**Hand-over after the visit to the packing-line builder**

The customer builds lines for fruit and vegetable packhouses and wants a machine to stand behind his netting machines. It takes netted or bagged produce, forms layers and fills crates automatically. Two people do this by hand today. He will take about 30 a year. It is a middle-priced machine: cost matters, but bruised fruit and stoppages matter more.

**Packs and crates**
- Packs weigh 0.5 to 5 kg, at up to 65 a minute with the smallest nets. A 1 kg net is about 225 x 155 x 80 mm.
- Packs arrive askew and off centre. They must lie lengthways or crossways, as the crate pattern asks.
- A layer weighs up to 20 kg and a full crate up to 25 kg.
- No pack may fall more than 150 mm.
- Crates are 600 x 400 mm, up to 240 mm high and at least 570 x 370 mm inside. Some have straight walls; others have a 580 mm long body under the rim.

**Fitting the line**
- Packs come in 1,026 mm above the floor and crates run at 502 mm. Floors need 50 mm of adjustment each way.
- Full crates leave toward the netting machine, where the one operator stands. Empty crates come from the opposite end.
- Space is 5.5 m long, 2.3 m wide with the doors shut, and 2.0 m high.
- Mass is at most 1,500 kg, for the delivery lorry's tail-lift.
- Supply is 400 V three-phase, 3.5 kW, and air at 6 bar, 500 Nl/min.

**Surroundings**
The halls are damp, with soil and leaf dust. The control cabinet must be IP54. The operator must see the packs and clear a jam without tools, and must not be able to reach moving parts (ISO 13857).

**Our side**
We are a frame and sheet-metal shop. We cannot machine a large frame once it is welded, and 30 a year will not pay for moulds or patterns.

The designer's answer:

### What 65 packs and 20 kg ask for

At 65 a minute a pack comes every 0.92 s. A belt at 0.6 m/s then spaces packs 554 mm apart, which leaves room to turn each one. The heaviest layer is four 5 kg packs; the heaviest row is three, 15 kg. The pack belt lies 1,026 − 502 = 524 mm above the crate's underside, against an allowed fall of 150 mm.

### Getting packs across and down

| Choice | Option | Outcome |
|---|---|---|
| Layout | Crate lane in line behind the pack belts | 3.31 + 3.55 = 6.86 m, too long |
| | **Crate lane beside them, running the other way** | 4.97 m, and full crates leave toward the operator |
| Into the crate | Chute from belt level | about 520 mm fall |
| | Raise the crate | its platform must pass between the lane belts, so a 400 mm crate stands on under 200 mm |
| | **Lower a hopper with an opening floor** | starts to open about 60 mm above the crate floor |
| Turning | Gripper on a turntable | must grip every shape of net within 0.92 s |
| | **Two belts at different speeds** | no gripping |
| Hopper drive | Air cylinder | two end positions; a second layer needs another |
| | **Positioned gearmotor with brake** | stops at any height |

Packs pass an infeed belt, the turning belts, a row belt and a transfer belt. A blade pushes each row sideways onto a short feed belt, which carries it to the hopper 988 mm across.

### Centring and turning

Two hinged guides narrow the infeed. A handwheel on a self-locking Tr16 x 4 screw, right- and left-handed, sets their outlet from 134 to 481 mm in 22 turns.

The turning belts lie 302 mm apart, centre to centre. At 0.9 and 0.3 m/s a pack turns at 0.6/0.302 = 2 rad/s. A quarter turn takes 0.79 s and 474 mm, within the 622 mm between drums. For 0.9 m/s the inverter runs that belt's motor at 75 Hz. Slip is still to be tested. The unit is hinged at its upstream drum, and a cylinder of 80 mm stroke lifts its nose by up to 11.9°. A stroke of 100 mm would lift it by 14.8°, and a pack could then fall 622 mm x sin 14.8° = 159 mm.

### A hopper that fits inside a crate

Two floor flaps open downward as the hopper rises. What dips into the crate is 556 mm long and, with the flaps in mid-swing, 356 wide. A 570 x 370 crate leaves 7 mm all round, but the lane's guides let it lie 5 mm off centre, which leaves 2 at one side. The flap cylinders have long rods, because their 36 mm barrels would foul the crate's ends; they stay above a 240 mm rim. A swinging gate sweeps each row off the sill and then forms the hopper's near wall.

A stop holds the crate under the hopper. Its 10 mm packer comes out for straight-walled crates. Afterwards a hinged deck shakes the crate at 15 Hz under a lid, to settle the packs.

### Straight guides in an unmachined frame

Pusher and hopper each run on two hardened 25 mm bars. Their M10 end screws pass 14 mm holes, so each bar is set where its bushes run free and then clamped. Whatever enters a welded opening is 2 mm short at its seats, and peel shims fill the gap.

The pusher's cylinder pulls on the working stroke, so its long 16 mm rod is not pressed while it moves a row. The estimated 13 kg carriage at 1 m/s brings 6.5 J, and the cylinder adds up to 750 N x 0.01 m = 7.5 J. Two 16 J shock absorbers at each end share that.

### Force needed and force there

Friction is taken as 0.4; the masses of moving units are estimates.

| Axis | Needed | Rated |
|---|---|---|
| Wide belts | 15 kg x 9.81 x 0.4 x 0.041 m = 2.4 N m | 14 N m |
| Crate belts | 750 N x 0.4 x 0.041 m = 12 N m | 30 N m |
| Tilt | (65 kg x 0.3 m + 10 kg x 0.6 m) x 9.81 = 250 N m | 350 N m |
| Pusher | 28 kg x 10 m/s² + 59 N friction = 340 N | 500 N |
| Lift | 50 kg x (9.81 + 3) = 640 N | 1,080 N |
| Each flap | (98 N x 0.077 m + 1.8 N m own weight) x 12.81/9.81 as the lift brakes = 12.2 N m | 14 N m |
| Sweep gate, pushing a whole layer | 78 N x 0.28 m = 22 N m | 24 N m |

The lift belts pull 50 mm beside the guide bars. Each side carries 320 N, so 16 N m falls on two ball bushes 50 mm apart, or 320 N each.

### What each family is made of

Thirty a year means stock sections and folded sheet, with simple jigs but no moulds or patterns.

| Pieces | Material | Process and what it asks |
|---|---|---|
| Base, gantry, lane frame | S235 box tube, mostly 50 x 50 x 5 | sawn, jig-drilled, welded; threaded bushes where the wall is too thin |
| Conveyor sides, bridge | S235, 4 and 3 mm | laser, brake; holes near bends drilled afterwards |
| Slider beds | galvanised DX51D, 3 mm | laser, brake; a folded vee guides the belt |
| Drums | S235 tube with turned hubs | sawn, turned, welded |
| Drive shafts; hoist shaft and eccentric | S355; C45 | turned or sawn bar, keyed |
| Hopper, flaps, blade, feed guides | stainless 304 | laser, brake, welded |
| Pusher carriage, connecting rod | 6061-T6 | laser-cut plate; milled plate |
| Guard frame | 6063-T6 profile | sawn, drilled, tapped |
| Panes | polycarbonate, 4 mm | router; the roof and the hot-bent tunnel by laser, which chars the edges and needs a trial cut |
| Cabinet, lower screens | DC01 | laser, brake |
| Crate-belt strips | HDPE | sawn profile |

The strips are 3.2 m long and fixed only at the inlet end. With 15 mm of room at the outlet they can warm by about 27 K.

Belts, bearings, gearmotors, cylinders, ball bushes, valves, switches and controls are bought, except one small output board.

### Wires, hoses and stopping

The cabinet fills the first bay of the base, with eight inverters inside. Cables leave through its back into a 260 mm tray. The hopper's six hoses and three leads run in an energy chain.

Three emergency stops, four door switches and the tunnel's switch drop two contactors and dump the air. The lift brake falls in. Pilot check valves hold the turning unit, flaps and sweep gate.

### Building it and getting back in

1. Weld and paint the base; fit the air panel and cabinet.
2. Bolt down the bench-built conveyors and bridge, then hang the turning unit.
3. Fit the inner screens, crate lane and gantry.
4. Fit the feed belt, hopper, lift and pusher, and set their bars.
5. Close with guard, aprons, tunnel and covers.

Four doors and a lifting clear tunnel give access without tools. The wide belts have pinned lacings, so they can be opened in place.

### Against the brief

The changes asked for below, for reach and for clearing jams, are still to be worked out. The model that follows doesn't have them, and they hold up its release.

| Target | Verdict |
|---|---|
| 5.5 x 2.3 x 2.0 m | Met: 4.97 x 2.05 x 1.71 m over handles and lamp; 1.88 m with tunnel open and feet raised |
| 1,500 kg | To be weighed; estimated 1,200 kg |
| 1,026 and 502 mm, ±50 | Met, but both heights move together: the foot plates need 70 to 180 mm of stem, and it is threaded from 44 to 185 mm |
| Crates up to 240 mm, both bodies | To be tested: the hopper may pass a crate's side by only 2 mm, from which the tolerances of crate and hopper are still to be taken, and the raised lid's screw heads clear a 240 mm crate by about 4 mm |
| 20 kg layer, 25 kg crate | To be tested: the forces above suffice, but the sweep gate has only 2 N m to spare at the assumed friction; above 0.43 it needs a larger cylinder |
| 65 packs a minute | To be tested. Belts pass it. A two-row layer takes 0.78 s down, 0.8 to open, 0.59 up, 0.8 to shut and 2 x 1.2 for its rows, or 5.4 s before ramps. At 3 m/s² the lift's ramps add 2 x 0.58/3 = 0.4 s, so it needs at least seven small packs. Four 1 kg nets a layer give about 41 a minute, less the crate changes. To ask the buyer: how big are his smallest nets, and will a lower rate do where fewer than seven fit in a layer? |
| 150 mm fall | To be tested at the hopper; estimated under 100 mm. Met where a pack runs off the turning unit's raised nose: 622 mm x sin 11.9° = 128 mm |
| 3.5 kW | To be tested; motors total 2.99 kW at the shaft and are not all fully loaded together. At about 75% efficiency full load would draw 4.0 kW, so the loads that coincide must first be summed |
| 500 Nl/min | To be tested; estimated 350 |
| Cabinet IP54 | To be tested |
| Damp, soil and leaf dust elsewhere | Not shown: the belts' motors are IP55 and ball bushes have wipers, but the lift's and shaker's motors must be specified as IP55 too, and rust on the guide bars and soil in the belts' grooves need a trial in a hall |
| No reach to moving parts | Missed at the turning unit, which tilts in the open between bridge and tunnel. It needs a clear cover that opens without tools and then stops the machine. To be worked out are its height over the tallest pack on the raised nose, hinges that stay clear of the tunnel's swing, and the way for its switch's lead: the cable entry has one free hole, and the two covers in the next row need leads too. Missed too at the shaker's crank, which turns in the open under the crate lane. It needs a guard, whose shape is to be worked out: it must let the connecting rod swing and leave the crank's screws within reach of a key. Elsewhere mesh openings are 27 mm, which asks for 120 mm to a moving part. The energy chain runs 43 mm behind one far door's mesh; its trough ends above the chain's lowest bend, so a pane must replace that mesh. Reach through the crate openings is to be assessed, and so is reach under the aprons, which end 175 mm above the floor, or 225 with the feet raised |
| View, tool-free clearing | Met for packs up to the hopper, by clear panes, doors and tunnel. Missed over the crate lane: the crate lid and inlet cover are sheet steel and screwed on. Both must be hinged, each with a switch that stops the machine. The lid must also become clear, with a hand latch that bears the shaking, and be split just outside the guard's front wall, because its inner end lies under the apron and can't swing up. To be worked out are the latch, and hinge lines that carry the inlet cover's sides past the guide posts and their photocell |
| Middle price | Not costed; parts and hours are to be added up, and the buyer asked for his limit |

Weak spots still open:
- The hopper's ball bushes do not align themselves, so the two faces that carry them are welded in a jig and dressed parallel. The tolerance for that is to be set.
- Each flap is driven at one end and twists; the sag of its free corner is to be calculated.
- The conveyor sides are painted steel, which a stray pack can rub. They need food-safe paint or plastic rubbing strips.

design.py (build123d, millimetres) builds the pieces and their assembly, and ends with product, the parts list, where each made piece names the folder of its shop programs. Its other words: bodies: what moves as one, the first standing still; joins: how the copies of a body hold; joints: a tree, each at 0 in the pose drawn; stops: copies that meet at the end of a range; loops: pins that close a linkage; couples: gears, screws, belts and cables; followers: pushed along until they touch; cables: drawn only; order: each copy with the way it comes from, and how far; show: about six seconds of the product at work; carries: the load of its use; yearly: how many are made in a year; spec: the ratings, loads, sizes and flows of such a product; drives: what moves each axis; tools: tool points with their payload. Part 1 of 7:

FILE: design.py
"""Automatic crate filler for netted and bagged produce: X follows the packs, Y crosses to the crate lane."""

import math
from collections import namedtuple
from contextlib import contextmanager
from functools import cache

from build123d import *


# Threads and frame tube
PITCH = {3: 0.5, 4: 0.7, 5: 0.8, 6: 1, 8: 1.25, 10: 1.5, 12: 1.75, 16: 2}
CLEAR = {3: 3.4, 4: 4.5, 5: 5.5, 6: 6.6, 8: 9, 10: 11, 12: 13.5}
BUSH = {4: (7, 8), 5: (9, 10), 6: (11, 10), 8: (13, 12)}  # weld-in threaded bushes: hole and length
CLINCH = {5: (6.4, 8.7, 2), 6: (8.7, 11, 4)}  # self-clinching nuts: hole, body and height
TUBE, TUBE_WALL, LIGHT_WALL, TRACK_WALL, VENT = 50, 5, 3, 2, 4.5
HALF = TUBE / 2
PLUS_WALL, MINUS_WALL = (HALF - TUBE_WALL, HALF), (-HALF, TUBE_WALL - HALF)
LEG_END, FOOT_PLATE, FOOT_D, SMALL_FOOT_D = 130, 10, 110, 60
STEM_TOP = 185  # the feet set the running heights by 50 each way
SPACER, POST, LEAD_IN = 35, 54, 0.5
SHIM_T = 2  # what goes into a welded opening stays this far from it, and peel shims take up the rest
SET_HOLE = 14  # for the M10 end screws of the guide bars, which are set 2 each way to where their bushes run free
Key = namedtuple("Key", "width height in_shaft in_hub")
KEYS = {19: Key(6, 6, 3.5, 2.8), 20: Key(6, 6, 3.5, 2.8), 25: Key(8, 7, 4, 3.3)}  # DIN 6885, by the shaft's diameter

# Base
LEG_X, RAIL_Y, BASE_TOP, LOW_Z = (190, 1650, 2485, 3290), 400, 890, 210
TOP_Z, BAY_Z = BASE_TOP - HALF, (LOW_Z + HALF, BASE_TOP - TUBE)
BAYS = [(a + HALF, b - HALF) for a, b in zip(LEG_X, LEG_X[1:])]
FORK_X, RAIL_END = (1760, 2390), 3595  # the top rails run on under the guard's rear wall
PANE_T, PANE_GAP, TAB, TAB_T = 4, 3, 36, 5
PANEL_Z, PANEL_SCREW_Z = (220, 885), (240, 560, 815)
AIR_PANEL_Y, AIR_SCREW_Y, AIR_UNIT_AT, MANIFOLD_AT = -250, -220, (40, 570), (-190, 360)  # places on the air panel
VALVE_X, HOSE_SLOT, HOSE_SLOT_SIZE = [-66 + 22 * k for k in range(7)], 110, (160, 50)
AIR_PANEL_W = BAYS[1][1] - BAYS[1][0] - 2 * SHIM_T
AIR_UNIT_SCREWS, MANIFOLD_SCREWS = ((-74, 45), (77, 45)), ((-90, 0), (90, 0))
TRAY_X, TRAY_Y, TRAY_W = (880, 3315), 190, 260  # cable tray

# Flat belts; heights count from the top of the base
Run = namedtuple("Run", "x length drive bolts foot_from")
INFEED = Run(0, 750, 705, (330, 475, 640), 165)
ROW = Run(1468, 750, 705, (90, 600), 0)
TRANSFER = Run(2226, 1080, 1014, (120, 650), 50)
FEED = Run(383, 440, 380, (), 0)  # runs along Y
PACK_LEVEL, BELT_W, BELT_T, DRUM_D, DRUM_WALL, SHAFT_D = 1026, 600, 2, 80, 3, 20
SIDE_Y, SIDE_T, SIDE_TOP, SIDE_LIP, SIDE_FOOT, FOOT_BOLT_Y = 350, 4, 162, 30, 420, 404
INSIDE_Y = SIDE_Y - SIDE_T
BED_TOP, BED_T, BED_FLANGE, BED_FROM, BED_SCREW_Z = PACK_LEVEL - BASE_TOP - BELT_T, 3, 45, 135, (98, 120)
DRUM_Z, TAIL_X, TAKE_UP, SLEEVE = BED_TOP - DRUM_D / 2, 47, 20, 41
DRUM_Y = INSIDE_Y - SLEEVE
JACK_X, JACK_IN = 48, 12  # take-up block from the axle, and its screw from the side plate
BED_GAP = 46  # from the end of a bed to its drive drum
HUB_L, HUB_RIM, DISC_T, STUB_D, RING_L, BEARING_W, END_FLOAT = 20, 6, 12, 35, 34, 14, 0.5  # inside the drums
V_GUIDE, DRUM_GROOVE = (10, 6, 6), (11.5, 6.5, 7.5)  # root, tip and height of the K10 strip under each wide belt, and of its groove
GUIDE_RING_W, SPIGOT, BED_GROOVE = 24, 8, 11
LIP_HOLE, LIP_HOLE_Y, INFEED_LIP_X = 11, SIDE_Y - 19, 630
SQUARE_BOLTS = [(u, v) for u in (-32, 32) for v in (-32, 32)]  # UCF204
OVAL_BOLTS, FLANGE_T = [(-45, 0), (45, 0)], 11  # UCFL204
EYE_Z, EYE_SCREWS, EYE_T = 144, ((-12, 6), (12, 6)), 16
INFEED_EYE_X, TRANSFER_EYE_X = 405, 335  # the second counts the packs of a row, ahead of the pusher's blade
LEAD_SLOT, CABLE_HOLE = (-62, 55), (-160, 28)  # from the drive drum and the foot
GROMMET_D, LEAD_HOLE, LEAD_SLOT_L, TURN_SLOT_L = 20, 7, 24, 34
FEED_DROP, FEED_W, FEED_SIDE_Z, FEED_EYE = 4, 540, (24, 220), (405, 180)
FEED_GUIDE_Y, FEED_GUIDE_X, FEED_GUIDE_H, FEED_FLARE, FEED_STAY_X = 245, (35, 424), 78, (90, 22), (160, 310)
SILL_X, SILL_TOP, FEED_GUIDE_T = (404, 427), BED_TOP, 3  # bridges the gap between feed belt and hopper, 2 under the one and 2 over the other
ROW_STOP_X, ROW_STOP_T, ROW_EYE_Z, RECEIVING_SCREW_X = 3170, 4, 22, (2660, 3200)

# Worm gearmotors: half the case, half its width, worm offset, motor diameter and length, bore
Gear = namedtuple("Gear", "half face worm motor_d motor_l bore")
BELT_GEAR, LANE_GEAR, LIFT_GEAR = Gear(50, 36, 40, 120, 195, SHAFT_D), Gear(50, 36, 40, 138, 215, SHAFT_D), Gear(60, 43, 50, 156, 310, 25)
GEAR_BOLTS = [(u, v) for u in (-26.5, 26.5) for v in (-26.5, 26.5)]
ARM_T, ARM_POST = 4, (100, -45)
GEAR_KEY, PULLEY_KEY, LONG_KEY, SHAKER_KEY = 50, 25, 110, 32

# Turning unit; u runs along it from the pivot, w square to the belts
PIVOT_X, TILT, NOSE_U, TURN_GAP = 795, 11, 622, 2
TURN_SIDE_U, TURN_SIDE_W, TURN_BED_U, TURN_EYE_U = (-24, 665), (-85, SIDE_TOP - DRUM_Z), (60, 519), 440
TURN_BELT_SPAN, TURN_BELT_ANGLE = 292.5, -33  # AT5 belt, 825 long
TURN_MOTOR = (TURN_BELT_SPAN * math.cos(math.radians(TURN_BELT_ANGLE)), TURN_BELT_SPAN * math.sin(math.radians(TURN_BELT_ANGLE)))
TURN_SLOTS, TURN_LIP_U = ((250, -35), (345, -25)), (250, 342, 545)
STRUT_T, STRUT_H, STRUT_JACK, AXLE_RING_T = 8, 40, 22, 2  # a strut between the belts carries both axles at their middles
TURN_DRUM_Y, SPACER_WALL = (STRUT_T / 2 + AXLE_RING_T, DRUM_Y), 2
TURN_POSTS, CHEEK_BOLTS = ((-65, -55), (-65, 55), (65, 55)), ((185, -68), (305, -68))
CHEEK_T, MOTOR_PLATE_T, MOTOR_TAKE_UP = 8, 8, 8
AT5_TEETH, AT5_D, AT5_W, PULLEY_BOLT_R = 48, 75.2, 28, 30
TILT_BAR, TILT_LUG, TILT_STROKE, TILT_EYE, TILT_EYE_W, TILT_LUG_Y = (375, -65), 40, 80, 16, 21, (12.5, 24.5)
TILT_REAR, TILT_BARREL = 27, 106 + TILT_STROKE
TILT_SHUT = TILT_REAR + TILT_BARREL + 37 + 64  # ISO 15552, 50 bore: FL, barrel, WH, and CE of the rod eye
TILT_ANCHOR = (PIVOT_X + TILT_BAR[0], BASE_TOP + DRUM_Z + TILT_BAR[1] - TILT_LUG - TILT_SHUT)
BLOCK_T, BLOCK_BOLT_X = 22, (-13, 13)
EYE_W, LUG_Y = 15, (8, 20)  # the vibrator's eyes on 12 x 16 shoulder screws

# Bridge and guides; x counts from the bridge's front, z from its feet
BRIDGE_X, BRIDGE_L, BRIDGE_Y, BRIDGE_T = 290, 225, 380, 3
BRIDGE_Z = BASE_TOP + SIDE_T
BRIDGE_H = 1360 - BRIDGE_Z
SCREW_X, SCREW_Z, SCREW_LEAD, NUT_D, WHEEL_TURNS = 100, 391, 4, 32, (-9, 13)  # Tr16x4 inside the bridge
SCREW_BOLTS, STEADY_BOLTS = ((-26, 0), (26, 0)), [(u, v) for u in (-22, 22) for v in (-22, 22)]
LAMP_AT, LAMP_BOLTS = (135, 315), ((-26, 0), (26, 0))
COUNTER_PLATE_SCREWS = ((22, 404), (22, 441), (104, 441))
ARM_ROOT, ARM_ANGLE, ARM_L, ARM_PIVOT, ARM_TOP, ARM_SECTION = 355, 10, 205, 190, 281, (30, 90)
GUIDE_ANGLE, GUIDE_U, GUIDE_Z, GUIDE_OFF, GUIDE_T, SLOT_OFF, SLOT_LUG_Z = 13, (-58, 627), (148, 341), 49, 4, 24, 333

# Gantry over the loading place; x counts from the middle of the hopper
LOAD_X, LANE_Y = 2930, 988
PORTAL_X, PORTAL_Y, PORTAL_LOW, PORTAL_HIGH, TIE_Z = SIDE_Y + SHIM_T + HALF, (485, 1291), 785, 1415, 1365
BEAM_X, BEAM_W, BEAM_H, BEAM_T, BEAM_FROM, ROOF_Z = 337, 150, 40, 4, 285, 1544

# Pusher and lift each run on two hardened bars, with two ball bushes on each
GUIDE_D, BUSH_L, BUSH_FACE, COMPACT_BUSH_L = 25, 90, 26, 40
BUSH_BOLTS = [(u, v) for u in (-27, 27) for v in (-30, 30)]

# Row pusher
PUSH_X, PUSH_STROKE, TRACK_X, TRACK_TUBE, TRACK_Y = 25, 645, 267, 40, (-520, 455)
TRACK_Z = ROOF_Z - BEAM_T - TRACK_TUBE
TRACK_TIE_Y, TRACK_TIE_T, TRACK_TIE_H, BAR_X = (-445, 445), 10, 36, 190
BAR_Y, BAR_Z = (TRACK_TIE_Y[0] + TRACK_TIE_T / 2 + SHIM_T, TRACK_TIE_Y[1] - TRACK_TIE_T / 2), TRACK_Z - TRACK_TIE_H / 2
CARRIAGE_Z, CARRIAGE_T, CARRIAGE_Y, RUNNER_Y = BAR_Z - BUSH_FACE, 10, (-420, -220), (-375, -265)
PUSH_Z, ISO_BOLTS = TIE_Z + HALF + 36, [(u, v) for u in (-19, 19) for v in (-19, 19)]  # ISO 15552, 40 bore
PUSH_BARREL, CYLINDER_FOOT_X, CYLINDER_FOOT_Y = 105 + PUSH_STROKE, (-18, 18), 28  # MS1 feet, whose holes lie 161 + stroke apart
PUSH_ROD, ROD_THREAD, COUPLER_L = 50, 24, 50  # the rod stands out 20 more than the standard's WH
COUPLER_Y = PORTAL_Y[0] + CYLINDER_FOOT_Y - PUSH_ROD - PUSH_STROKE - 6
BLADE_X, BLADE_WING, BLADE_T, BLADE_Z, HANGER_T = (-245, ROW_STOP_X - LOAD_X - 4), 35, 3, (1032, 1200), 8
BLADE_Y = COUPLER_Y - COUPLER_L + BLADE_T
RECEIVING_END = BLADE_Y + PUSH_STROKE  # the blade sweeps the whole receiving plate
ABSORBER_X, ABSORBER_L, ABSORBER_STROKE, ABSORBER_SPARE = BAR_X + 30, 70, 10, 0.5  # two in each track tie meet the bush blocks
HANGER_BOLTS = [(u - PUSH_X, v) for u in (-100, 100) for v in (-315, -255)]

# Hopper and lift; y counts from the middle of the lane
LIFT_STROKE, BUFFER = 450, 7
OVERRUN = (PORTAL_HIGH - PORTAL_LOW - TUBE - 2 * BUFFER - BUSH_L - LIFT_STROKE) / 2  # from each working end to its buffer
BUSH_Z = PORTAL_HIGH - HALF - BUFFER - OVERRUN - BUSH_L / 2
HOIST_Y, HOIST_Z, HOIST_X, HOIST_PLATE, HOIST_D, IDLER_Z = 90, 1480, PORTAL_X + 59, 15, LIFT_GEAR.bore, PORTAL_LOW + 7
HOIST_BOLTS, HOIST_POSTS, GEAR_PLATE_T = [(-49.5, 0), (49.5, 0)], ((-68, 8), (75, 8), (75, -50)), 6
AT10_TEETH, AT10_D, AT10_W, AT10_BACK, IDLER_COVER_SCREWS = 25, 77.7, 32, 2.5, (-68, 68)
CLAMP_Y, CLAMP_UP, CLAMP_BOLTS = HOIST_Y - AT10_D / 2 - AT10_BACK, 25, [(u, v) for u in (-18.5, 18.5) for v in (-25, 25)]
HOPPER_X, HOPPER_T, HOPPER_TOP, HOPPER_TIE, FLAP_Y, FLAP_DROP, FLAP_T = 250, 4, 1230, 30, 155, 16, 3
HOPPER_FLOOR = BASE_TOP - FEED_DROP + SILL_TOP - 2
FLAP_Z, FLAP_LEVER, FLAP_EYE_W, CYLINDER_OFF = HOPPER_FLOOR + FLAP_DROP, 40, 9, 20
FLAP_SHUT, SWEEP_SHUT = 320, 240  # the flap cylinders' longer rods keep their barrels above the crate's rim
SWEEP_HINGE, SWEEP_ANGLE = (-150, 1335), 60  # the gate that sweeps each row off the sill and is then the hopper's near wall
BRACKET_W = 130
LIMIT_Y, LIMIT_REACH, LIMIT_GAP, LIMIT_L = -75, 75, 3, 45  # a mild steel flag covers each switch for the last 55 of the stroke, where the lift slows
LIMIT_Z = (PORTAL_LOW + HALF + LIMIT_REACH, PORTAL_HIGH - HALF - LIMIT_REACH)
CHAIN_X, CHAIN_W, CHAIN_H, CHAIN_BEND, CHAIN_END_L, CHAIN_SCREWS = 324, 50, 26, 100, 50, (-11, 11)
CHAIN_Y, CHAIN_Z = (BRACKET_W / 2 + 4, BRACKET_W / 2 + 4 + CHAIN_H + 2 * CHAIN_BEND), (1375, 1375 - LIFT_STROKE / 2)  # seats of its moving and fixed end

# Crate lane for 600 x 400 crates; y counts from its middle
CRATE_LEVEL, LANE_X, LANE_RAIL_X, LANE_LEG_X = 502, (1392, 4943), (1520, 4790), (1642, 2416, 3823, 4646)
LANE_RAIL_Y, LANE_RAIL_Z, LANE_BELT_Y, LANE_BELT_W, STRIP_T, LANE_TAKE_UP = 225, 450, 125, 40, 5, 40
LANE_SIDE = LANE_RAIL_Y - HALF
LANE_HEAD = LANE_SIDE - SHIM_T
LANE_DRUM_X, LANE_DRUM_Z = (1450, LANE_X[1] - TAIL_X), CRATE_LEVEL - BELT_T - DRUM_D / 2
HEAD_BOLT_X, TAIL_BOLT_X, STRIP_SCREW_X = (1545, 1585), (4725, 4765), (4690, 4750)
STRIP_LEG, STRIP_ROOM = 6, 15  # the wear strips are screwed down where the belts run on, and grow toward the head
LANE_GUIDE_Y, LANE_GUIDE_Z, LANE_GUIDE_T, LANE_EYE_Z, GUIDE_POST_X = 205, 546, 6, 610, (1720, 2700, 3700, 4720)
GATE_X, GATE_Z, GATE_STROKE, GATE_BODY = LOAD_X - 310, 468, 50, 42  # stops a crate's body, 580 long, under the hopper
GATE_PACKER = 10  # taken out for crates whose body is 600 long
GATE_BOLT_Y, GATE_BOLT_Z, GATE_PAD_Y = (-20, 20), (-22, -60), (-25, 25)
HOLD_X, HOLD_Y = 3520, -240  # the clamp that holds the next crate back
DECK_X, DECK_Y, DECK_TOP, DECK_PIVOT, DECK_PIN_Z = (1700, 2360), 80, 501, (2335, 475), 445
CRANK_X, CRANK_THROW, CONROD, SHAKER_FACE = 1790, 1.5, 165, -34
SHAKER_SHAFT, CRANK_BEARING, CRANK_COVER_R = (19, 40), (30, 55, 13), 33.5  # IEC 80 shaft end, 6006 bearing
CRANK_Z = DECK_PIN_Z - CONROD + CRANK_THROW
LID_X, LID_Y, LID_Z, LID_T, LID_BAR_X, LID_POST_Y = (1725, 2300), 237, 733, 1.5, 1975, 290
LID_SCREWS = [(u, v) for u in (-22, 22) for v in (-85, 85)]
LID_RISE, LID_BAR_FLANGE = 17, 18  # the lid is set higher for crates of 240
LID_BAR_Z = LID_Z + LID_T + LID_RISE + LID_BAR_FLANGE
COVER_X, COVER_TOP, COVER_SCREW_X = (3600, 4520), 856, (3660, 4460)
SKIRT_X, SKIRT_TOP, SKIRT_SCREW_X = (LID_X[0], 2220), 742, (1760, 2180)  # with the lid, clear panes make a tunnel of the outlet
NIP_GAP, HEAD_NIP_END, TAIL_NIP_SCREWS = 3, 1548, ((-66, -24), (-38, -24))  # plates fill the belts' in-running nips
STOP_X, STOP_Y, STOP_Z, STOP_SCREWS = (1880, 4570), LANE_RAIL_Y + 40, 600, ((0, -40), (0, 40))  # emergency stops where crates are handled
CRATE, CRATE_WALL, FULL_CRATE_X, EMPTY_CRATE_X, CRATE_OUT = (600, 400, 220), 15, 1695, 4643, 200

# Guard; x counts from its middle
GUARD_X, GUARD_END, GUARD_Y, PROFILE, LIGHT_PROFILE = 2910, 665, (-545, 1336), 40, 30
GUARD_TOP, GUARD_LOW, GUARD_SKIRT, MID_POST_Y = ROOF_Z - PROFILE / 2, 945, 360, 490
WALL_SCREW_Y, ROOF_SCREW_Y, ROOF_SCREW_X = ((-480, 440), (540, 1270)), (-500, -80, 360, 450, 880, 1290), (-580, 0, 580)
TRACK_SCREW_Y, BEAM_SCREW_Y = ROOF_SCREW_Y[1], ROOF_SCREW_Y[4]
JAMB_Y, TUNNEL_TOP, TUNNEL_X, TUNNEL_Y, TUNNEL_HINGE_Y = 370, 1300, (1710, 2224), 345, (-275, 275)
HINGE_POST_X, STRIP_PANE_X, DOOR_AXIS_X, DOOR_W, DOOR_GAP, LEVER_SCREW_X = 505, 585, 482.5, 476, 2.5, 65
TUNNEL_SWITCH_X, TUNNEL_SWITCH_Z, SWITCH_SCREWS = 1750, (1037, 1068), (-11, 11)
NEAR_DOOR, FAR_DOOR = GUARD_TOP - GUARD_LOW - PROFILE - 6, GUARD_TOP - GUARD_SKIRT - PROFILE - 6
STILE_X = (DOOR_GAP + LIGHT_PROFILE / 2, DOOR_GAP + DOOR_W - LIGHT_PROFILE / 2)
MESH_PITCH, MESH_WIRE = 30, 3  # openings of 27 ask 120 to a moving part (ISO 13857)
GUARD_HEM, PARTITION_Z, CORNER_COVER_TOP, SHEET_T = 175, (330, 852), 850, 2  # below its walls the lift is closed in down to the hem
PARTITION_SCREWS, CORNER_SCREW_Z = ((450, 370), (450, 810)), (420, 800, 890)
FLOOR_SCREW_X, CRATE_WAY = (3350, 3520), (LANE_Y - 255, LANE_Y + 255)
OVERHANG_GAP = 6  # between the base and the floor of the guard's overhang
FAR_PANE_Z, PANE_SCREW_Z, HANDLE_Z, PAIR = 276, (-220, 220), (-60, 60), (-15, 15)
Hinge = namedtuple("Hinge", "name leaf t length hole_x hole_z screw wider")  # wider: what the fixed leaf has more
DOOR_HINGE, TUNNEL_HINGE = Hinge("Hinge", 26, 6, 48, 17.5, 14, 5, 5), Hinge("Friction hinge", 26, 6, 48, 17.5, 14, 5, 0)
SMALL_HINGE = Hinge("Small hinge", 17, 4, 44, 11, 14, 4, 0)

# Control cabinet; x and z count from its middle, y from its front
CABINET_W, CABINET_D, CABINET_H, CABINET_T, CABINET_Y, CABINET_DOOR = 1406, 235, BAY_Z[1] - BAY_Z[0] - 2 * SHIM_T, 2, -601, 20
CABINET_X, CABINET_Z = sum(BAYS[0]) / 2, sum(BAY_Z) / 2
CABINET_BOLT_X, CABINET_HINGE_Z, LEAF_W, LEAF_H = (-660, 660), (-230, 230), 701, CABINET_H - 6
SCREEN_AT, SCREEN_CUT, BUTTON_Y, BUTTON_X, BUTTON_HOLE = (-237, 82), (180, 126), 40, [-60 + 75 * k for k in range(6)], 22.5
VENT_AT, VENT_CUT, LOCK_X, LOCK_Z, ISOLATOR_AT, MAINS_AT = (555, 157), 116, 55, (-238, 238), (58, 150), (56, -210)
PLATE_Y, PLATE_X, PLATE_Z = CABINET_D - CABINET_T - 15, 630, (-180, 250)  # mounting plate
PLATE_BOLTS = [(u, v) for u in (-610, 610) for v in (-160, 230)]
DIN_Z, DIN_L, DIN_SCREW_X, DUCT_Z = (-70, 150), 1160, (-570, 0, 570), 50  # 35 mm rails to EN 60715
ENTRY_AT, ENTRY_HOLES = (470, -232), [(-180.5 + 19 * i, v) for i in range(20) for v in (-11, 11)]
ENTRY_BOLTS = [(u, v) for u in (-210, 210) for v in (-20, 20)]
CABINET_LIP, GASKET_W, GASKET_IN, GASKET_H = 29, 12, 10, 20.5  # the gaskets are squeezed to 18
SHELL_STUD, DOOR_STUD, BASE_STUD = (-500, -240), (600, -60), (LEG_X[1], -150, BAY_Z[0])  # earth studs
DEVICE_SIZES = {"Inverter": (72, 143, 130), "Lift inverter": (72, 143, 140), "Controller": (290, 100, 78, 5), "Power supply": (50, 125, 120),
                "Safety relay": (45, 100, 115), "Contactor": (45, 80, 90), "Breaker bank": (270, 85, 72, 15), "Terminal strip": (170, 60, 48, 17),
                "Brake resistor": (40, 110, 80)}
BOARD_PLUGS = {"supply": (-36, 26), "lamps": (-10, 26), "brake": (26, 26), "controller": (-10, -26)}  # first pins
BOARD, BOARD_AT, BOARD_HOLES = (100, 70), (500, -70), [(u, v) for u in (-45, 45) for v in (-30, 30)]

X, Y, Z = Vector(1, 0, 0), Vector(0, 1, 0), Vector(0, 0, 1)
ACROSS = {"x": (Plane.YZ, X), "y": (Plane.XZ, Y), "z": (Plane.XY, Z)}
BOTH = (-1, 1)


# ---------------------------------------------------------------- sketches and features


def about(half, middle=0):
    return middle - half, middle + half


def polar(radius, angle):
    return radius * math.cos(math.radians(angle)), radius * math.sin(math.radians(angle))


def moved(points, u, v):
    return [(a + u, b + v) for a, b in points]


def outline(*corners):
    """A polygon; a corner with a third number is rounded by it."""
    with BuildSketch() as sketch:
        Polygon(*[c[:2] for c in corners], align=None)
        for u, v, radius in [c for c in corners if len(c) > 2 and c[2]]:
            fillet(sketch.vertices().sort_by_distance((u, v, 0))[0], radius)
    return sketch.sketch


def mirrored(*corners):
    """A polygon that is symmetric about its upright axis, from the corners of its right half."""
    return outline(*corners, *[(-c[0], *c[1:]) for c in reversed(corners)])


def windows(centres, width, height, radius=0):
    with BuildSketch() as sketch:
        with Locations(*centres):
            RectangleRounded(width, height, radius) if radius else Rectangle(width, height)
    return sketch.sketch


def rectangle(u, v, radius=0):
    return windows([(sum(u) / 2, sum(v) / 2)], abs(u[1] - u[0]), abs(v[1] - v[0]), radius)


def circles(centres, d):
    with BuildSketch() as sketch:
        with Locations(*centres):
            Circle(d / 2)
    return sketch.sketch


def slots(centres, between, width, angle=0):
    with BuildSketch() as sketch:
        with Locations(*centres):
            SlotCenterToCenter(between, width, rotation=angle)
    return sketch.sketch


def folded(t, *line):
    """The section of a sheet t thick along this middle line, with an inner bend radius of t."""
    points = [Vector(*p) for p in line]
    lefts = [Z.cross(b - a).normalized() for a, b in zip(points, points[1:])]
    left, right = [], []
    for point, before, after in zip(points, [lefts[0], *lefts], [*lefts, lefts[-1]]):
        out, turn = (before + after) * (t / 2 / (1 + before.dot(after))), before.cross(after).Z
        radii = (0, 0) if abs(turn) < 1e-6 else (t, 2 * t) if turn > 0 else (2 * t, t)
        left.append(((point + out).X, (point + out).Y, radii[0]))
        right.append(((point - out).X, (point - out).Y, radii[1]))
    return outline(*right, *reversed(left))


def channel(t, width, top, edge):
    """A folded U: outer width, outer face of the web, and the edges of its flanges."""
    web = top - math.copysign(t / 2, top - edge)
    return folded(t, ((t - width) / 2, edge), ((t - width) / 2, web), ((width - t) / 2, web), ((width - t) / 2, edge))


def pad(axis, sketch, span, mode=Mode.ADD):
    """Extrudes a sketch along an axis; it is drawn in (y, z), (x, z) or (x, y)."""
    plane, way = ACROSS[axis]
    extrude(Pos(way * min(span)) * (plane * sketch), abs(span[1] - span[0]), dir=way, mode=mode)


def cut(axis, sketch, span=about(5000)):
    pad(axis, sketch, span, Mode.SUBTRACT)


def block(x, y, z, radius=0):
    pad("z", rectangle(x, y, radius), z)


def pocket(x, y, z):
    cut("z", rectangle(x, y), z)


def boss(axis, centres, d, span):
    pad(axis, circles(centres, d), span)


def drill(axis, centres, d, span=about(5000)):
    cut(axis, circles(centres, d), span)


def tap(axis, centres, d, face, depth):
    """Blind tapped holes from a face; the core hole goes three pitches deeper."""
    drill(axis, centres, d, (face, face + depth))
    drill(axis, centres, round(d - PITCH[d] + 0.01, 1), (face, face + depth + math.copysign(3 * PITCH[d], depth)))


def seat_holes(name):
    """Holes for the threaded bushes or clinch nuts that SEATS lists for a piece."""
    for d, axis, centres, face, out, kind in SEATS[name]:
        drill(axis, centres, (CLINCH if kind == "Clinch nut" else BUSH)[d][0], (face, face - out * BUSH[d][1]))


def wall_bolt(axis, centre, d, side):
    """A screw clamps the tube's wall on this side; its head and key pass the other wall."""
    drill(axis, [centre], CLEAR[d], (0, side * HALF))
    drill(axis, [centre], CLEAR[d] + 8, (0, -side * HALF))


def turned(*profile, mode=Mode.ADD):
    """Revolves (radius, z) corners about Z."""
    revolve(Plane.XZ * outline(*profile), Axis.Z, mode=mode)


def countersink(centres, d, face):
    """Holes along Z for ISO 10642 heads."""
    with Locations(*[(u, v, face) for u, v in centres]):
        CounterSinkHole(CLEAR[d] / 2, 1.12 * d, counter_sink_angle=90)


def box_tube(axis, span, size=(TUBE, TUBE), wall=TUBE_WALL):
    pad(axis, windows([(0, 0)], *size, 1.5 * wall), span)
    cut(axis, windows([(0, 0)], size[0] - 2 * wall, size[1] - 2 * wall, wall / 2))


def hexagon(flats):
    return outline(*[polar(flats / math.sqrt(3), 60 * k) for k in range(6)])


def belt_loop(span, d, t, width, angle=0):
    """An endless belt about Y, from a wheel at the origin to another."""
    with BuildPart() as part:
        middle = [polar(span / 2, angle)]
        pad("y", slots(middle, span, d + 2 * t, angle), about(width / 2))
        cut("y", slots(middle, span, d, angle))
    return part.part


def ring(outer, inner, length, edge=0):
    with BuildPart() as part:
        boss("z", [(0, 0)], outer, (0, length))
        if edge:
            chamfer(part.edges().filter_by(GeomType.CIRCLE), edge)
        drill("z", [(0, 0)], inner)
    return part.part


# ---------------------------------------------------------------- base


def base_rail(name):
    """A top rail of the base, mitred to the corner leg."""
    start = LEG_X[0] - HALF
    with BuildPart() as part:
        box_tube("x", (start, RAIL_END))
        cut("y", outline((start, -HALF), (start + TUBE, -HALF), (start, HALF)))
        drill("z", [(x, 0) for x in FLOOR_SCREW_X], 5, PLUS_WALL)
        seat_holes(name)
    return part.part


def make_near_base_rail():
    return base_rail("Near base rail")


def make_far_base_rail():
    return base_rail("Far base rail")


def plain_tube(axis, length):
    with BuildPart() as part:
        box_tube(axis, about(length / 2))
        drill("y" if axis == "z" else "z", [(0, 0)], VENT, PLUS_WALL if axis == "z" else MINUS_WALL)
    return part.part


def make_corner_leg():
    with BuildPart() as part:
        box_tube("z", (LEG_END - TOP_Z, HALF))
        cut("y", outline((-HALF, HALF), (HALF, -HALF), (HALF, HALF)))
    return part.part


def make_base_leg():
    with BuildPart() as part:
        add(plain_tube("z", BAY_Z[1] - LEG_END))
        drill("y", [(0, z - (BAY_Z[1] + LEG_END) / 2) for z in PANEL_SCREW_Z], 5, MINUS_WALL)
    return part.part


def make_base_post():
    return plain_tube("z", BAY_Z[1] - LOW_Z + HALF)


def make_cabinet_bay_rail():
    with BuildPart() as part:
        box_tube("x", about((BAYS[0][1] - BAYS[0][0]) / 2))
        seat_holes("Cabinet bay rail")
    return part.part


def make_air_bay_rail():
    return plain_tube("x", BAYS[1][1] - BAYS[1][0])


def make_rear_bay_rail():
    return plain_tube("x", BAYS[2][1] - BAYS[2][0])


def make_cross_tube():
    return plain_tube("y", 2 * RAIL_Y - TUBE)


def bushed_tube(name, axis, span, *section):
    with BuildPart() as part:
        box_tube(axis, span, *section)
        seat_holes(name)
    return part.part


def make_panel_cross_tube():
    return bushed_tube("Panel cross tube", "y", about(RAIL_Y - HALF))


def make_tray_cross_tube():
    return bushed_tube("Tray cross tube", "y", about(RAIL_Y - HALF))


def make_fork_pocket():
    with BuildPart() as part:
        box_tube("y", about(RAIL_Y + HALF), (120, TUBE), LIGHT_WALL)
    return part.part


def make_foot_plate():
    with BuildPart() as part:
        block(about(HALF), about(HALF), (-FOOT_PLATE, 0), 1.5 * TUBE_WALL)
        drill("z", [(0, 0)], 16)
    return part.part


def foot_pad(d):
    with BuildPart() as part:
        turned((0, 0), (d / 2, 0), (d / 2, 12, 4), (18, 24), (14, 32), (0, 32))
    return part.part


def make_foot_pad():
    return foot_pad(FOOT_D)


def make_gantry_foot_pad():
    return foot_pad(SMALL_FOOT_D)


def make_gantry_foot_stem():
    return make_foot_stem()


def tube_plug(size, wall):
    with BuildPart() as part:
        pad("x", windows([(0, 0)], *size, 1.5 * wall), (-3, 0))
        for more, span in ((-2, (0, 8)), (0.08, (2, 4)), (0.08, (6, 8))):  # the ribs are 1 wider when free
            pad("x", windows([(0, 0)], size[0] - 2 * wall + more, size[1] - 2 * wall + more, wall / 2), span)
    return part.part


def make_rail_plug():
    return tube_plug((TUBE, TUBE), TUBE_WALL)


def make_foot_stem():
    with BuildPart() as part:
        pad("z", hexagon(17), (32, 44))
        boss("z", [(0, 0)], 16, (44, STEM_TOP))
    return part.part


def make_pane_tab():
    with BuildPart() as part:
        pad("z", rectangle(about(TAB / 2), about(TAB / 2)), (0, TAB_T))
        drill("z", [(0, 0)], 5)
    return part.part


def tab_centres(width):
    return [(s * (width / 2 - 60), t * (BAY_Z[1] - BAY_Z[0] - TAB) / 2) for s in BOTH for t in BOTH]


def bay_pane(width, hand_hole=None):
    with BuildPart() as part:
        pad("z", windows([(0, 0)], width - 2 * PANE_GAP, BAY_Z[1] - BAY_Z[0] - 2 * PANE_GAP, 4), (0, PANE_T))
        drill("z", tab_centres(width), CLEAR[6])
        if hand_hole:
            cut("z", windows([hand_hole], 115, 230, 15))
    return part.part


def make_end_pane():
    return bay_pane(2 * RAIL_Y - TUBE)


def make_air_bay_pane():
    return bay_pane(BAYS[1][1] - BAYS[1][0], (155, 62))


def make_far_bay_pane():
    return bay_pane(BAYS[0][1] - BAYS[0][0])


def make_rear_panel():
    with BuildPart() as part:
        pad("y", rectangle((LEG_X[2] - 12, LEG_X[3] + 12), PANEL_Z, 3), (-2, 0))
        drill("y", [(x, z) for x in LEG_X[2:] for z in PANEL_SCREW_Z], CLEAR[5])
    return part.part


def make_air_panel():
    with BuildPart() as part:
        pad("z", channel(2, AIR_PANEL_W, 0, 50), (LOW_Z - 20, TOP_Z + 20))
        drill("x", [(AIR_SCREW_Y - AIR_PANEL_Y, z) for z in (LOW_Z, TOP_Z)], CLEAR[6])
        seat_holes("Air panel")
        cut("y", slots([(MANIFOLD_AT[0], MANIFOLD_AT[1] + HOSE_SLOT)], *HOSE_SLOT_SIZE))  # hoses and leads
    return part.part


def make_air_unit():
    """Shut-off valve, filter regulator, soft-start dump valve and pressure switch on one bracket."""
    with BuildPart() as part:
        block(about(110), (-4, 0), (-20, 55))
        for x in (-110, -35, 40, 115):
            block(about(32, x), (-80, -4), about(30), 6)
        boss("x", [(-42, 0)], 34, (-160, 160))
        boss("z", [(-35, -44)], 52, (-150, 85))
        boss("z", [(40, -44)], 40, (-110, 70))
        block(about(20, 115), (-62, -22), (30, 85), 4)
        boss("y", [(-35, 0), (115, 0)], 50, (-105, -80))
        drill("x", [(-42, 0)], 19)  # G1/2 at both ends
        drill("y", AIR_UNIT_SCREWS, CLEAR[5], (-4, 0))
    return part.part


def make_shut_off_knob():
    with BuildPart() as part:
        turned((0, 0), (24, 0), (24, 40, 3), (20, 55, 3), (0, 55))
    return part.part


def make_valve_manifold():
    with BuildPart() as part:
        block(about(100), (-12, 0), about(45))
        pad("y", windows([(x, 0) for x in VALVE_X], 20, 110, 2), (-55, -12))
        drill("y", MANIFOLD_SCREWS, CLEAR[5])
    return part.part


TRAY_SCREW_X = (TILT_ANCHOR[0], LEG_X[-1])


def make_cable_tray():
    with BuildPart() as part:
        pad("x", channel(1.5, TRAY_W, 0, 30), TRAY_X)
        drill("z", [(x, 0) for x in TRAY_SCREW_X], CLEAR[6])
    return part.part


def spacer(length):
    return ring(20, CLEAR[8], length, 0.5)


def make_spacer():
    return spacer(SPACER)


def make_motor_post():
    return spacer(POST)


def make_shim():
    return ring(24, 10.5, SHIM_T)


# ---------------------------------------------------------------- flat belts


def bed_screws(start, end):
    return [(x, z) for x in (start + 40, end - 34) for z in BED_SCREW_Z]


def bed_span(run):
    return BED_FROM, run.drive - BED_GAP


def photocell_holes(axis, u, v, span=about(5000)):
    drill(axis, [(u, v)], 7, span)
    drill(axis, moved(EYE_SCREWS, u, v), 4, span)


def drum_holes(run, bolts):
    cut("y", slots([(TAIL_X, DRUM_Z)], TAKE_UP, CLEAR[10]))
    drill("y", [(run.drive, DRUM_Z)], SHAFT_D + 4)
    drill("y", moved(bolts, run.drive, DRUM_Z), CLEAR[10])
    drill("y", bed_screws(*bed_span(run)), CLEAR[6])


def conveyor_side(name, run, side, bolts, motor=False, eye=None, low=False):
    """A side plate with its foot outward. A low one has its lip outward too, level with the bed, for rows to cross."""
    web, top = SIDE_Y - SIDE_T / 2, (BED_TOP if low else SIDE_TOP) - SIDE_T / 2
    line = [(SIDE_FOOT, SIDE_T / 2), (web, SIDE_T / 2), (web, top), (SIDE_Y + SIDE_LIP if low else SIDE_Y - SIDE_LIP, top)]
    with BuildPart() as part:
        pad("x", folded(SIDE_T, *[(side * y, z) for y, z in line]), (0, run.length))
        if run.foot_from:
            cut("y", rectangle((-10, run.foot_from), (-10, 3 * SIDE_T), 2))
        if low:
            cut("y", rectangle((-10, run.foot_from), (BED_TOP - 3 * SIDE_T, SIDE_TOP), 2))
        drum_holes(run, bolts)
        drill("z", [(x, side * FOOT_BOLT_Y) for x in run.bolts], CLEAR[8])
        if motor:
            drill("y", moved([CABLE_HOLE], run.drive, 0), GROMMET_D)
        if eye:
            photocell_holes("y", eye, EYE_Z)
        if run is INFEED:
            drill("z", [(INFEED_LIP_X, side * LIP_HOLE_Y)], LIP_HOLE)
        if name in SEATS:
            seat_holes(name)
        cut("y", slots(moved([LEAD_SLOT], run.drive, 0), LEAD_SLOT_L, LEAD_HOLE, 90))
    return part.part


def make_near_infeed_side():
    return conveyor_side("Near infeed side", INFEED, -1, SQUARE_BOLTS, eye=INFEED_EYE_X)


def make_far_infeed_side():
    return conveyor_side("Far infeed side", INFEED, 1, SQUARE_BOLTS, motor=True)


def make_near_row_side():
    return conveyor_side("Near row side", ROW, -1, SQUARE_BOLTS)


def make_far_row_side():
    with BuildPart() as part:
        add(conveyor_side("Far row side", ROW, 1, SQUARE_BOLTS, motor=True))
        drill("y", [(TUNNEL_SWITCH_X - ROW.x + x, TUNNEL_SWITCH_Z[0] - BASE_TOP) for x in SWITCH_SCREWS], 4)
    return part.part


def make_near_transfer_side():
    return conveyor_side("Near transfer side", TRANSFER, -1, OVAL_BOLTS, motor=True, eye=TRANSFER_EYE_X)


def make_far_transfer_side():
    return conveyor_side("Far transfer side", TRANSFER, 1, OVAL_BOLTS, low=True)


FEED_BOLTS = [(PORTAL_Y[0] - FEED.x, z) for z in (FEED_SIDE_Z[0] + 16, FEED_SIDE_Z[1] - 20)]


BED_SPANS = {"Slider bed": bed_span(INFEED), "Transfer bed": bed_span(TRANSFER), "Feed bed": bed_span(FEED), "Turning bed": TURN_BED_U}


def feed_side():
    with BuildPart() as part:
        pad("y", rectangle((10, FEED.length), FEED_SIDE_Z, 5), about(SIDE_T / 2))
        drum_holes(FEED, OVAL_BOLTS)
        drill("y", FEED_BOLTS, CLEAR[8])
        drill("y", [(x, FEED_EYE[1]) for x in FEED_STAY_X], CLEAR[6])
    return part.part


def make_near_feed_side():
    with BuildPart() as part:
        add(feed_side())
        photocell_holes("y", *FEED_EYE)
    return part.part


def make_far_feed_side():
    with BuildPart() as part:
        add(feed_side())
        seat_holes("Far feed side")
    return part.part


def make_feed_guide():
    """Its flare gathers a row to the hopper's width; an ear at its end stands on the sill."""
    (start, end), (length, flare), middle, ear = FEED_GUIDE_X, FEED_FLARE, FEED_GUIDE_T / 2, FEED_EYE[1] - SILL_TOP
    with BuildPart() as part:
        pad("z", folded(FEED_GUIDE_T, (start, middle + flare), (start + length, middle), (end, middle)), about(FEED_GUIDE_H / 2))
        block((SILL_X[0] + 4, end), (0, FEED_GUIDE_T), about(ear))
        drill("y", [(FEED_EYE[0], 0)], 14)
    return part.part


FEED_STAY = INSIDE_Y - FEED_GUIDE_Y - FEED_GUIDE_T


def make_feed_guide_stay():
    return tapped_bar(16, FEED_STAY, 6)


def make_feed_sill():
    (start, end), t = SILL_X, FEED_GUIDE_T
    with BuildPart() as part:
        pad("y", folded(t, (start, -t / 2), (end - t / 2, -t / 2), (end - t / 2, -30)), about(FEED_GUIDE_Y + 2 * t))
    return part.part


def slider_bed(name, guides=(0,)):
    """A vee is folded in for each belt's guide strip. The bevels at the drive end leave room for the nuts of the flange bearings."""
    (start, end), edge, side, web = BED_SPANS[name], BED_TOP - BED_FLANGE, INSIDE_Y - BED_T / 2, BED_TOP - BED_T / 2
    vees = [corner for y in guides for corner in ((y - BED_GROOVE, web), (y, web - BED_GROOVE), (y + BED_GROOVE, web))]
    with BuildPart() as part:
        pad("x", folded(BED_T, (-side, edge), (-side, web), *vees, (side, web), (side, edge)), (start, end))
        cut("y", outline((end - 30, edge), (end, edge), (end, edge + 30)))
        seat_holes(name)
    return part.part


def make_slider_bed():
    return slider_bed("Slider bed")


def make_transfer_bed():
    return slider_bed("Transfer bed")


def make_feed_bed():
    return slider_bed("Feed bed")


def make_turning_bed():
    return slider_bed("Turning bed", about(sum(TURN_DRUM_Y) / 2))


def grommet(hole, bore, rim):
    neck, groove = hole / 2, SIDE_T / 2
    with BuildPart() as part:
        turned((bore / 2, -4), (neck + 0.5, -4), (neck + 2, -groove), (neck, -groove), (neck, groove), (neck + rim, groove), (neck + rim - 1, 4), (bore / 2, 4))
    return part.part


def make_grommet():
    return grommet(GROMMET_D, 8.4, 3)


def make_lead_grommet():
    return grommet(LEAD_HOLE, 4.7, 2)


def oblong_grommet(between, width, t, opening):
    """For a slot along X in a plate t thick."""
    with BuildPart() as part:
        for rim, span in ((1, (-t / 2 - 1.5, -t / 2)), (0, about(t / 2)), (2, (t / 2, t / 2 + 2))):
            pad("z", slots([(0, 0)], between, width + 2 * rim), span)
        cut("z", opening)
    return part.part


def make_slot_grommet():
    return oblong_grommet(LEAD_SLOT_L, LEAD_HOLE, SIDE_T, circles([(0, 0)], 4.7))


def make_hose_grommet():
    between, width = HOSE_SLOT_SIZE
    return oblong_grommet(between, width, 2, slots([(0, 0)], between, width - 6))


def make_lead_sleeve():
    return ring(LEAD_HOLE + 0.2, 4.7, PROFILE)


def guided_belt(span, width, guide_y=0):
    """The vee strip on its underside runs in the grooves of drums and bed."""
    (root, tip, height), r = V_GUIDE, DRUM_D / 2
    with BuildPart() as part:
        add(belt_loop(span, DRUM_D, BELT_T, width))
        for s, x in zip(BOTH, (0, span)):
            strip = outline(*moved([(-root / 2, s * r), (root / 2, s * r), (tip / 2, s * (r - height)), (-tip / 2, s * (r - height))], guide_y, 0))
            pad("x", strip, (0, span))
            revolve(Pos(x, 0, 0) * (Plane.YZ * strip), Axis((x, 0, 0), Y), 180)
    return part.part


def make_flat_belt():
    return guided_belt(INFEED.drive - TAIL_X, BELT_W)


def make_transfer_belt():
    return guided_belt(TRANSFER.drive - TAIL_X, BELT_W)


def make_feed_belt():
    return guided_belt(FEED.drive - TAIL_X, FEED_W)


TURN_BELT_Y = (BELT_W / 2 + TURN_GAP) / 2


def make_turning_belt():
    return guided_belt(NOSE_U, BELT_W / 2 - TURN_GAP, sum(TURN_DRUM_Y) / 2 - TURN_BELT_Y)


def make_lane_belt():
    return belt_loop(LANE_DRUM_X[1] - LANE_DRUM_X[0], DRUM_D, BELT_T, LANE_BELT_W)


LANE_DRUM_Y = LANE_HEAD - SIDE_T - SLEEVE
DRUM_TUBES = {"Drum tube": DRUM_Y - GUIDE_RING_W / 2, "Tail drum tube": DRUM_Y - GUIDE_RING_W / 2 - HUB_RIM,
              "Turning drum tube": (TURN_DRUM_Y[1] - TURN_DRUM_Y[0] - GUIDE_RING_W) / 2 - HUB_RIM,
              "Lane drum tube": 2 * (LANE_DRUM_Y - HUB_RIM)}
IN_TUBE = DRUM_D / 2 - DRUM_WALL - 0.1


def drum_tube(name):
    with BuildPart() as part:
        boss("y", [(0, 0)], DRUM_D, about(DRUM_TUBES[name] / 2))
        drill("y", [(0, 0)], DRUM_D - 2 * DRUM_WALL)
    return part.part


def make_drum_tube():
    return drum_tube("Drum tube")


def make_tail_drum_tube():
    return drum_tube("Tail drum tube")


def make_turning_drum_tube():
    return drum_tube("Turning drum tube")


def make_turning_drum_spacer():
    """Lies between a drum's inner rings, and is short of each, so that nothing is clamped through the balls."""
    with BuildPart() as part:
        boss("y", [(0, 0)], 25, about((TURN_DRUM_Y[1] - TURN_DRUM_Y[0]) / 2 - BEARING_W - END_FLOAT))
        drill("y", [(0, 0)], 25 - 2 * SPACER_WALL)
    return part.part


def make_lane_drum_tube():
    return drum_tube("Lane drum tube")


def make_guide_ring():
    """Welded between the two tubes of a drum; the belt's strip runs in its groove."""
    (root, tip, depth), r, face, end, bore = DRUM_GROOVE, DRUM_D / 2, GUIDE_RING_W / 2, GUIDE_RING_W / 2 + SPIGOT, 26
    half = [(r - depth, tip / 2), (r, root / 2), (r, face), (IN_TUBE, face), (IN_TUBE, end - 1), (IN_TUBE - 1, end), (bore, end)]
    with BuildPart() as part:
        turned(*half, *[(u, -v) for u, v in reversed(half)])
    return part.part


def make_drum_disc():
    with BuildPart() as part:
        boss("z", [(0, 0)], DRUM_D - 2 * DRUM_WALL - 0.4, (-DISC_T, 0))
        drill("z", [(0, 0)], STUB_D + 0.2)
        drill("z", [(27, 0)], 6.5)  # vent
    return part.part


def make_drum_hub():
    """Its rim stops on the tube's end. It holds a 6204 bearing against a shoulder, in a 47 N7 seat; the inner ring floats on the axle."""
    r, seat, lip = DRUM_D / 2, (47 - 0.02) / 2, 20.5
    with BuildPart() as part:
        turned((seat + 0.5, 0), (r - 0.5, 0), (r, -0.5), (r, -HUB_RIM), (IN_TUBE, -HUB_RIM), (IN_TUBE, 1 - HUB_L), (IN_TUBE - 1, -HUB_L),
               (lip, -HUB_L), (lip, -BEARING_W), (seat, -BEARING_W), (seat, -0.5))
    return part.part


PULLEY_BOLTS = [polar(PULLEY_BOLT_R, 120 * k) for k in range(3)]


def make_pulley_hub():
    with BuildPart() as part:
        add(make_drum_hub())
        tap("z", PULLEY_BOLTS, 5, 0, -14)
    return part.part


def make_axle_sleeve():
    return ring(25, SHAFT_D + 0.25, SLEEVE - END_FLOAT, 0.5)


def make_axle_ring():
    return ring(28, SHAFT_D + 0.1, AXLE_RING_T)


def bar(d, span):
    """A round bar along Y with a lead-in at both ends."""
    with BuildPart() as part:
        boss("y", [(0, 0)], d, span)
        chamfer(part.edges().filter_by(GeomType.CIRCLE), LEAD_IN)
    return part.part


def tapped_bar(d, length, thread):
    with BuildPart() as part:
        add(bar(d, about(length / 2)))
        for s in BOTH:
            tap("y", [(0, 0)], thread, s * length / 2, -s * 24)
    return part.part


def make_axle():
    return tapped_bar(SHAFT_D, 2 * INSIDE_Y, 10)


def make_lane_axle():
    return tapped_bar(SHAFT_D, 2 * (LANE_HEAD - SIDE_T), 10)


def gear_middle(gear):
    """From the plate that carries a torque arm's post to the middle of the gearbox."""
    return POST + ARM_T + gear.face


def key_outline(d, length, at=0):
    """A DIN 6885 A key along the sketch's upright axis."""
    return slots([(0, at)], length - KEYS[d].width, KEYS[d].width, 90)


def keyseat(axis, d, length, at):
    cut(axis, key_outline(d, length, at), (d / 2 - KEYS[d].in_shaft, d))


def stub_shaft(journal):
    """Thick where it is welded into a drum's disc, whose outer face is z = 0; the journal counts from the side plate's outer face."""
    back, stub, r, end = -DISC_T - 4, STUB_D / 2, SHAFT_D / 2 - 0.01, SLEEVE + SIDE_T + journal
    turned((0, back), (stub - LEAD_IN, back), (stub, back + LEAD_IN), (stub, SLEEVE - 8), (r, SLEEVE + 2), (r, end - 1), (r - 1, end), (0, end))


def make_stub_shaft():
    with BuildPart() as part:
        stub_shaft(RING_L)
    return part.part


def make_drive_shaft():
    with BuildPart() as part:
        stub_shaft(gear_middle(BELT_GEAR) + BELT_GEAR.face)
        keyseat("x", SHAFT_D, GEAR_KEY, SLEEVE + SIDE_T + gear_middle(BELT_GEAR))
    return part.part


def parallel_key(d, length):
    floor = d / 2 - KEYS[d].in_shaft
    with BuildPart() as part:
        pad("z", key_outline(d, length), (floor, floor + KEYS[d].height))
    return part.part


def make_gearbox_key():
    return parallel_key(SHAFT_D, GEAR_KEY)

def make_long_key():
    return parallel_key(SHAFT_D, LONG_KEY)


def make_lift_key():
    return parallel_key(HOIST_D, GEAR_KEY)


def make_pulley_key():
    return parallel_key(HOIST_D, PULLEY_KEY)


def make_shaker_key():
    return parallel_key(SHAKER_SHAFT[0], SHAKER_KEY)


def keyed_bore(d=SHAFT_D, x=0):
    """An H7 bore along Z, with its keyway toward X."""
    drill("z", [(x, 0)], d)
    cut("z", rectangle((x, x + d / 2 + KEYS[d].in_hub), about(KEYS[d].width / 2)))


def make_take_up_block():
    with BuildPart() as part:
        pad("x", rectangle((-JACK_IN, JACK_IN), about(12), 1), about(6))
        drill("x", [(0, 0)], 8)
    return part.part


def bearing_housing(flange, bolts, bore=SHAFT_D, hole=12):
    neck = bore / 2 + 18
    with BuildPart() as part:
        pad("z", flange, (0, FLANGE_T))
        turned((0, FLANGE_T), (neck, FLANGE_T), (neck, 24, 1), (0, 24))
        drill("z", [(0, 0)], bore + 12.2)
        drill("z", [(0, 0)], bore + 18.2, (8, 16))
        drill("z", bolts, hole)
    return part.part


def make_square_bearing():
    return bearing_housing(windows([(0, 0)], 86, 86, 11), SQUARE_BOLTS)


def make_oval_bearing():
    return bearing_housing(outline((-78, 0, 11), (0, -33, 29), (78, 0, 11), (0, 33, 29)), OVAL_BOLTS)


def make_hoist_bearing():
    return bearing_housing(outline((-88, 0, 12), (0, -37, 33), (88, 0, 12), (0, 37, 33)), HOIST_BOLTS, HOIST_D, 11.5)


def bearing_ring(bore):
    with BuildPart() as part:
        boss("z", [(0, 0)], bore + 12, (1, RING_L))
        boss("z", [(0, 0)], bore + 18, (8.1, 15.9))
        drill("z", [(0, 0)], bore)
        drill("y", [(0, RING_L - 5)], 6, (0, 20))
    return part.part


def make_square_bearing_ring():
    return bearing_ring(SHAFT_D)


def make_oval_bearing_ring():
    return bearing_ring(SHAFT_D)


def make_hoist_bearing_ring():
    return bearing_ring(HOIST_D)


def make_bearing_cap():
    with BuildPart() as part:
        turned((28, 17), (30, 17), (30, 40, 8), (0, 40), (0, 38), (28, 38, 6))
    return part.part


def make_drum_bearing_outer():
    return ring(47, 28.8, BEARING_W)


def make_drum_bearing_inner():
    return ring(28.6, SHAFT_D, BEARING_W)


def motor_body(start, length, d, y):
    """A ribbed IEC motor along X with its fan cowl and terminal box."""
    ribs = outline(*[(y + u, v) for k in range(16) for r, a in ((d / 2 - 8, -5), (d / 2, -2), (d / 2, 2), (d / 2 - 8, 5)) for u, v in [polar(r, 22.5 * k + a)]])
    boss("x", [(y, 0)], d - 8, (start, start + 14))
    pad("x", ribs, (start + 14, start + length - 60))
    boss("x", [(y, 0)], d, (start + length - 60, start + length))
    pad("y", rectangle((start + 22, start + 97), about(36), 6), (y, y + d / 2 + 32))


def gearmotor(gear):
    """Hollow shaft along Z, motor toward X, worm toward Y; both faces are tapped M6."""
    with BuildPart() as part:
        block(about(gear.half), (-gear.half, gear.worm + 32), about(gear.face - 4), 10)
        boss("z", [(0, 0)], 90, about(gear.face))
        boss("x", [(gear.worm, 0)], 68, (gear.half - 12, gear.half + 8))
        boss("x", [(gear.worm, 0)], 90, (gear.half + 8, gear.half + 20))
        motor_body(gear.half + 20, gear.motor_l, gear.motor_d, gear.worm)
        drill("z", [(0, 0)], gear.bore + 15.2)
        drill("z", [(0, 0)], 70.2, about(10.1))
        for s in BOTH:
            drill("z", GEAR_BOLTS, 6, (s * gear.face, s * (gear.face - 12)))
    return part.part
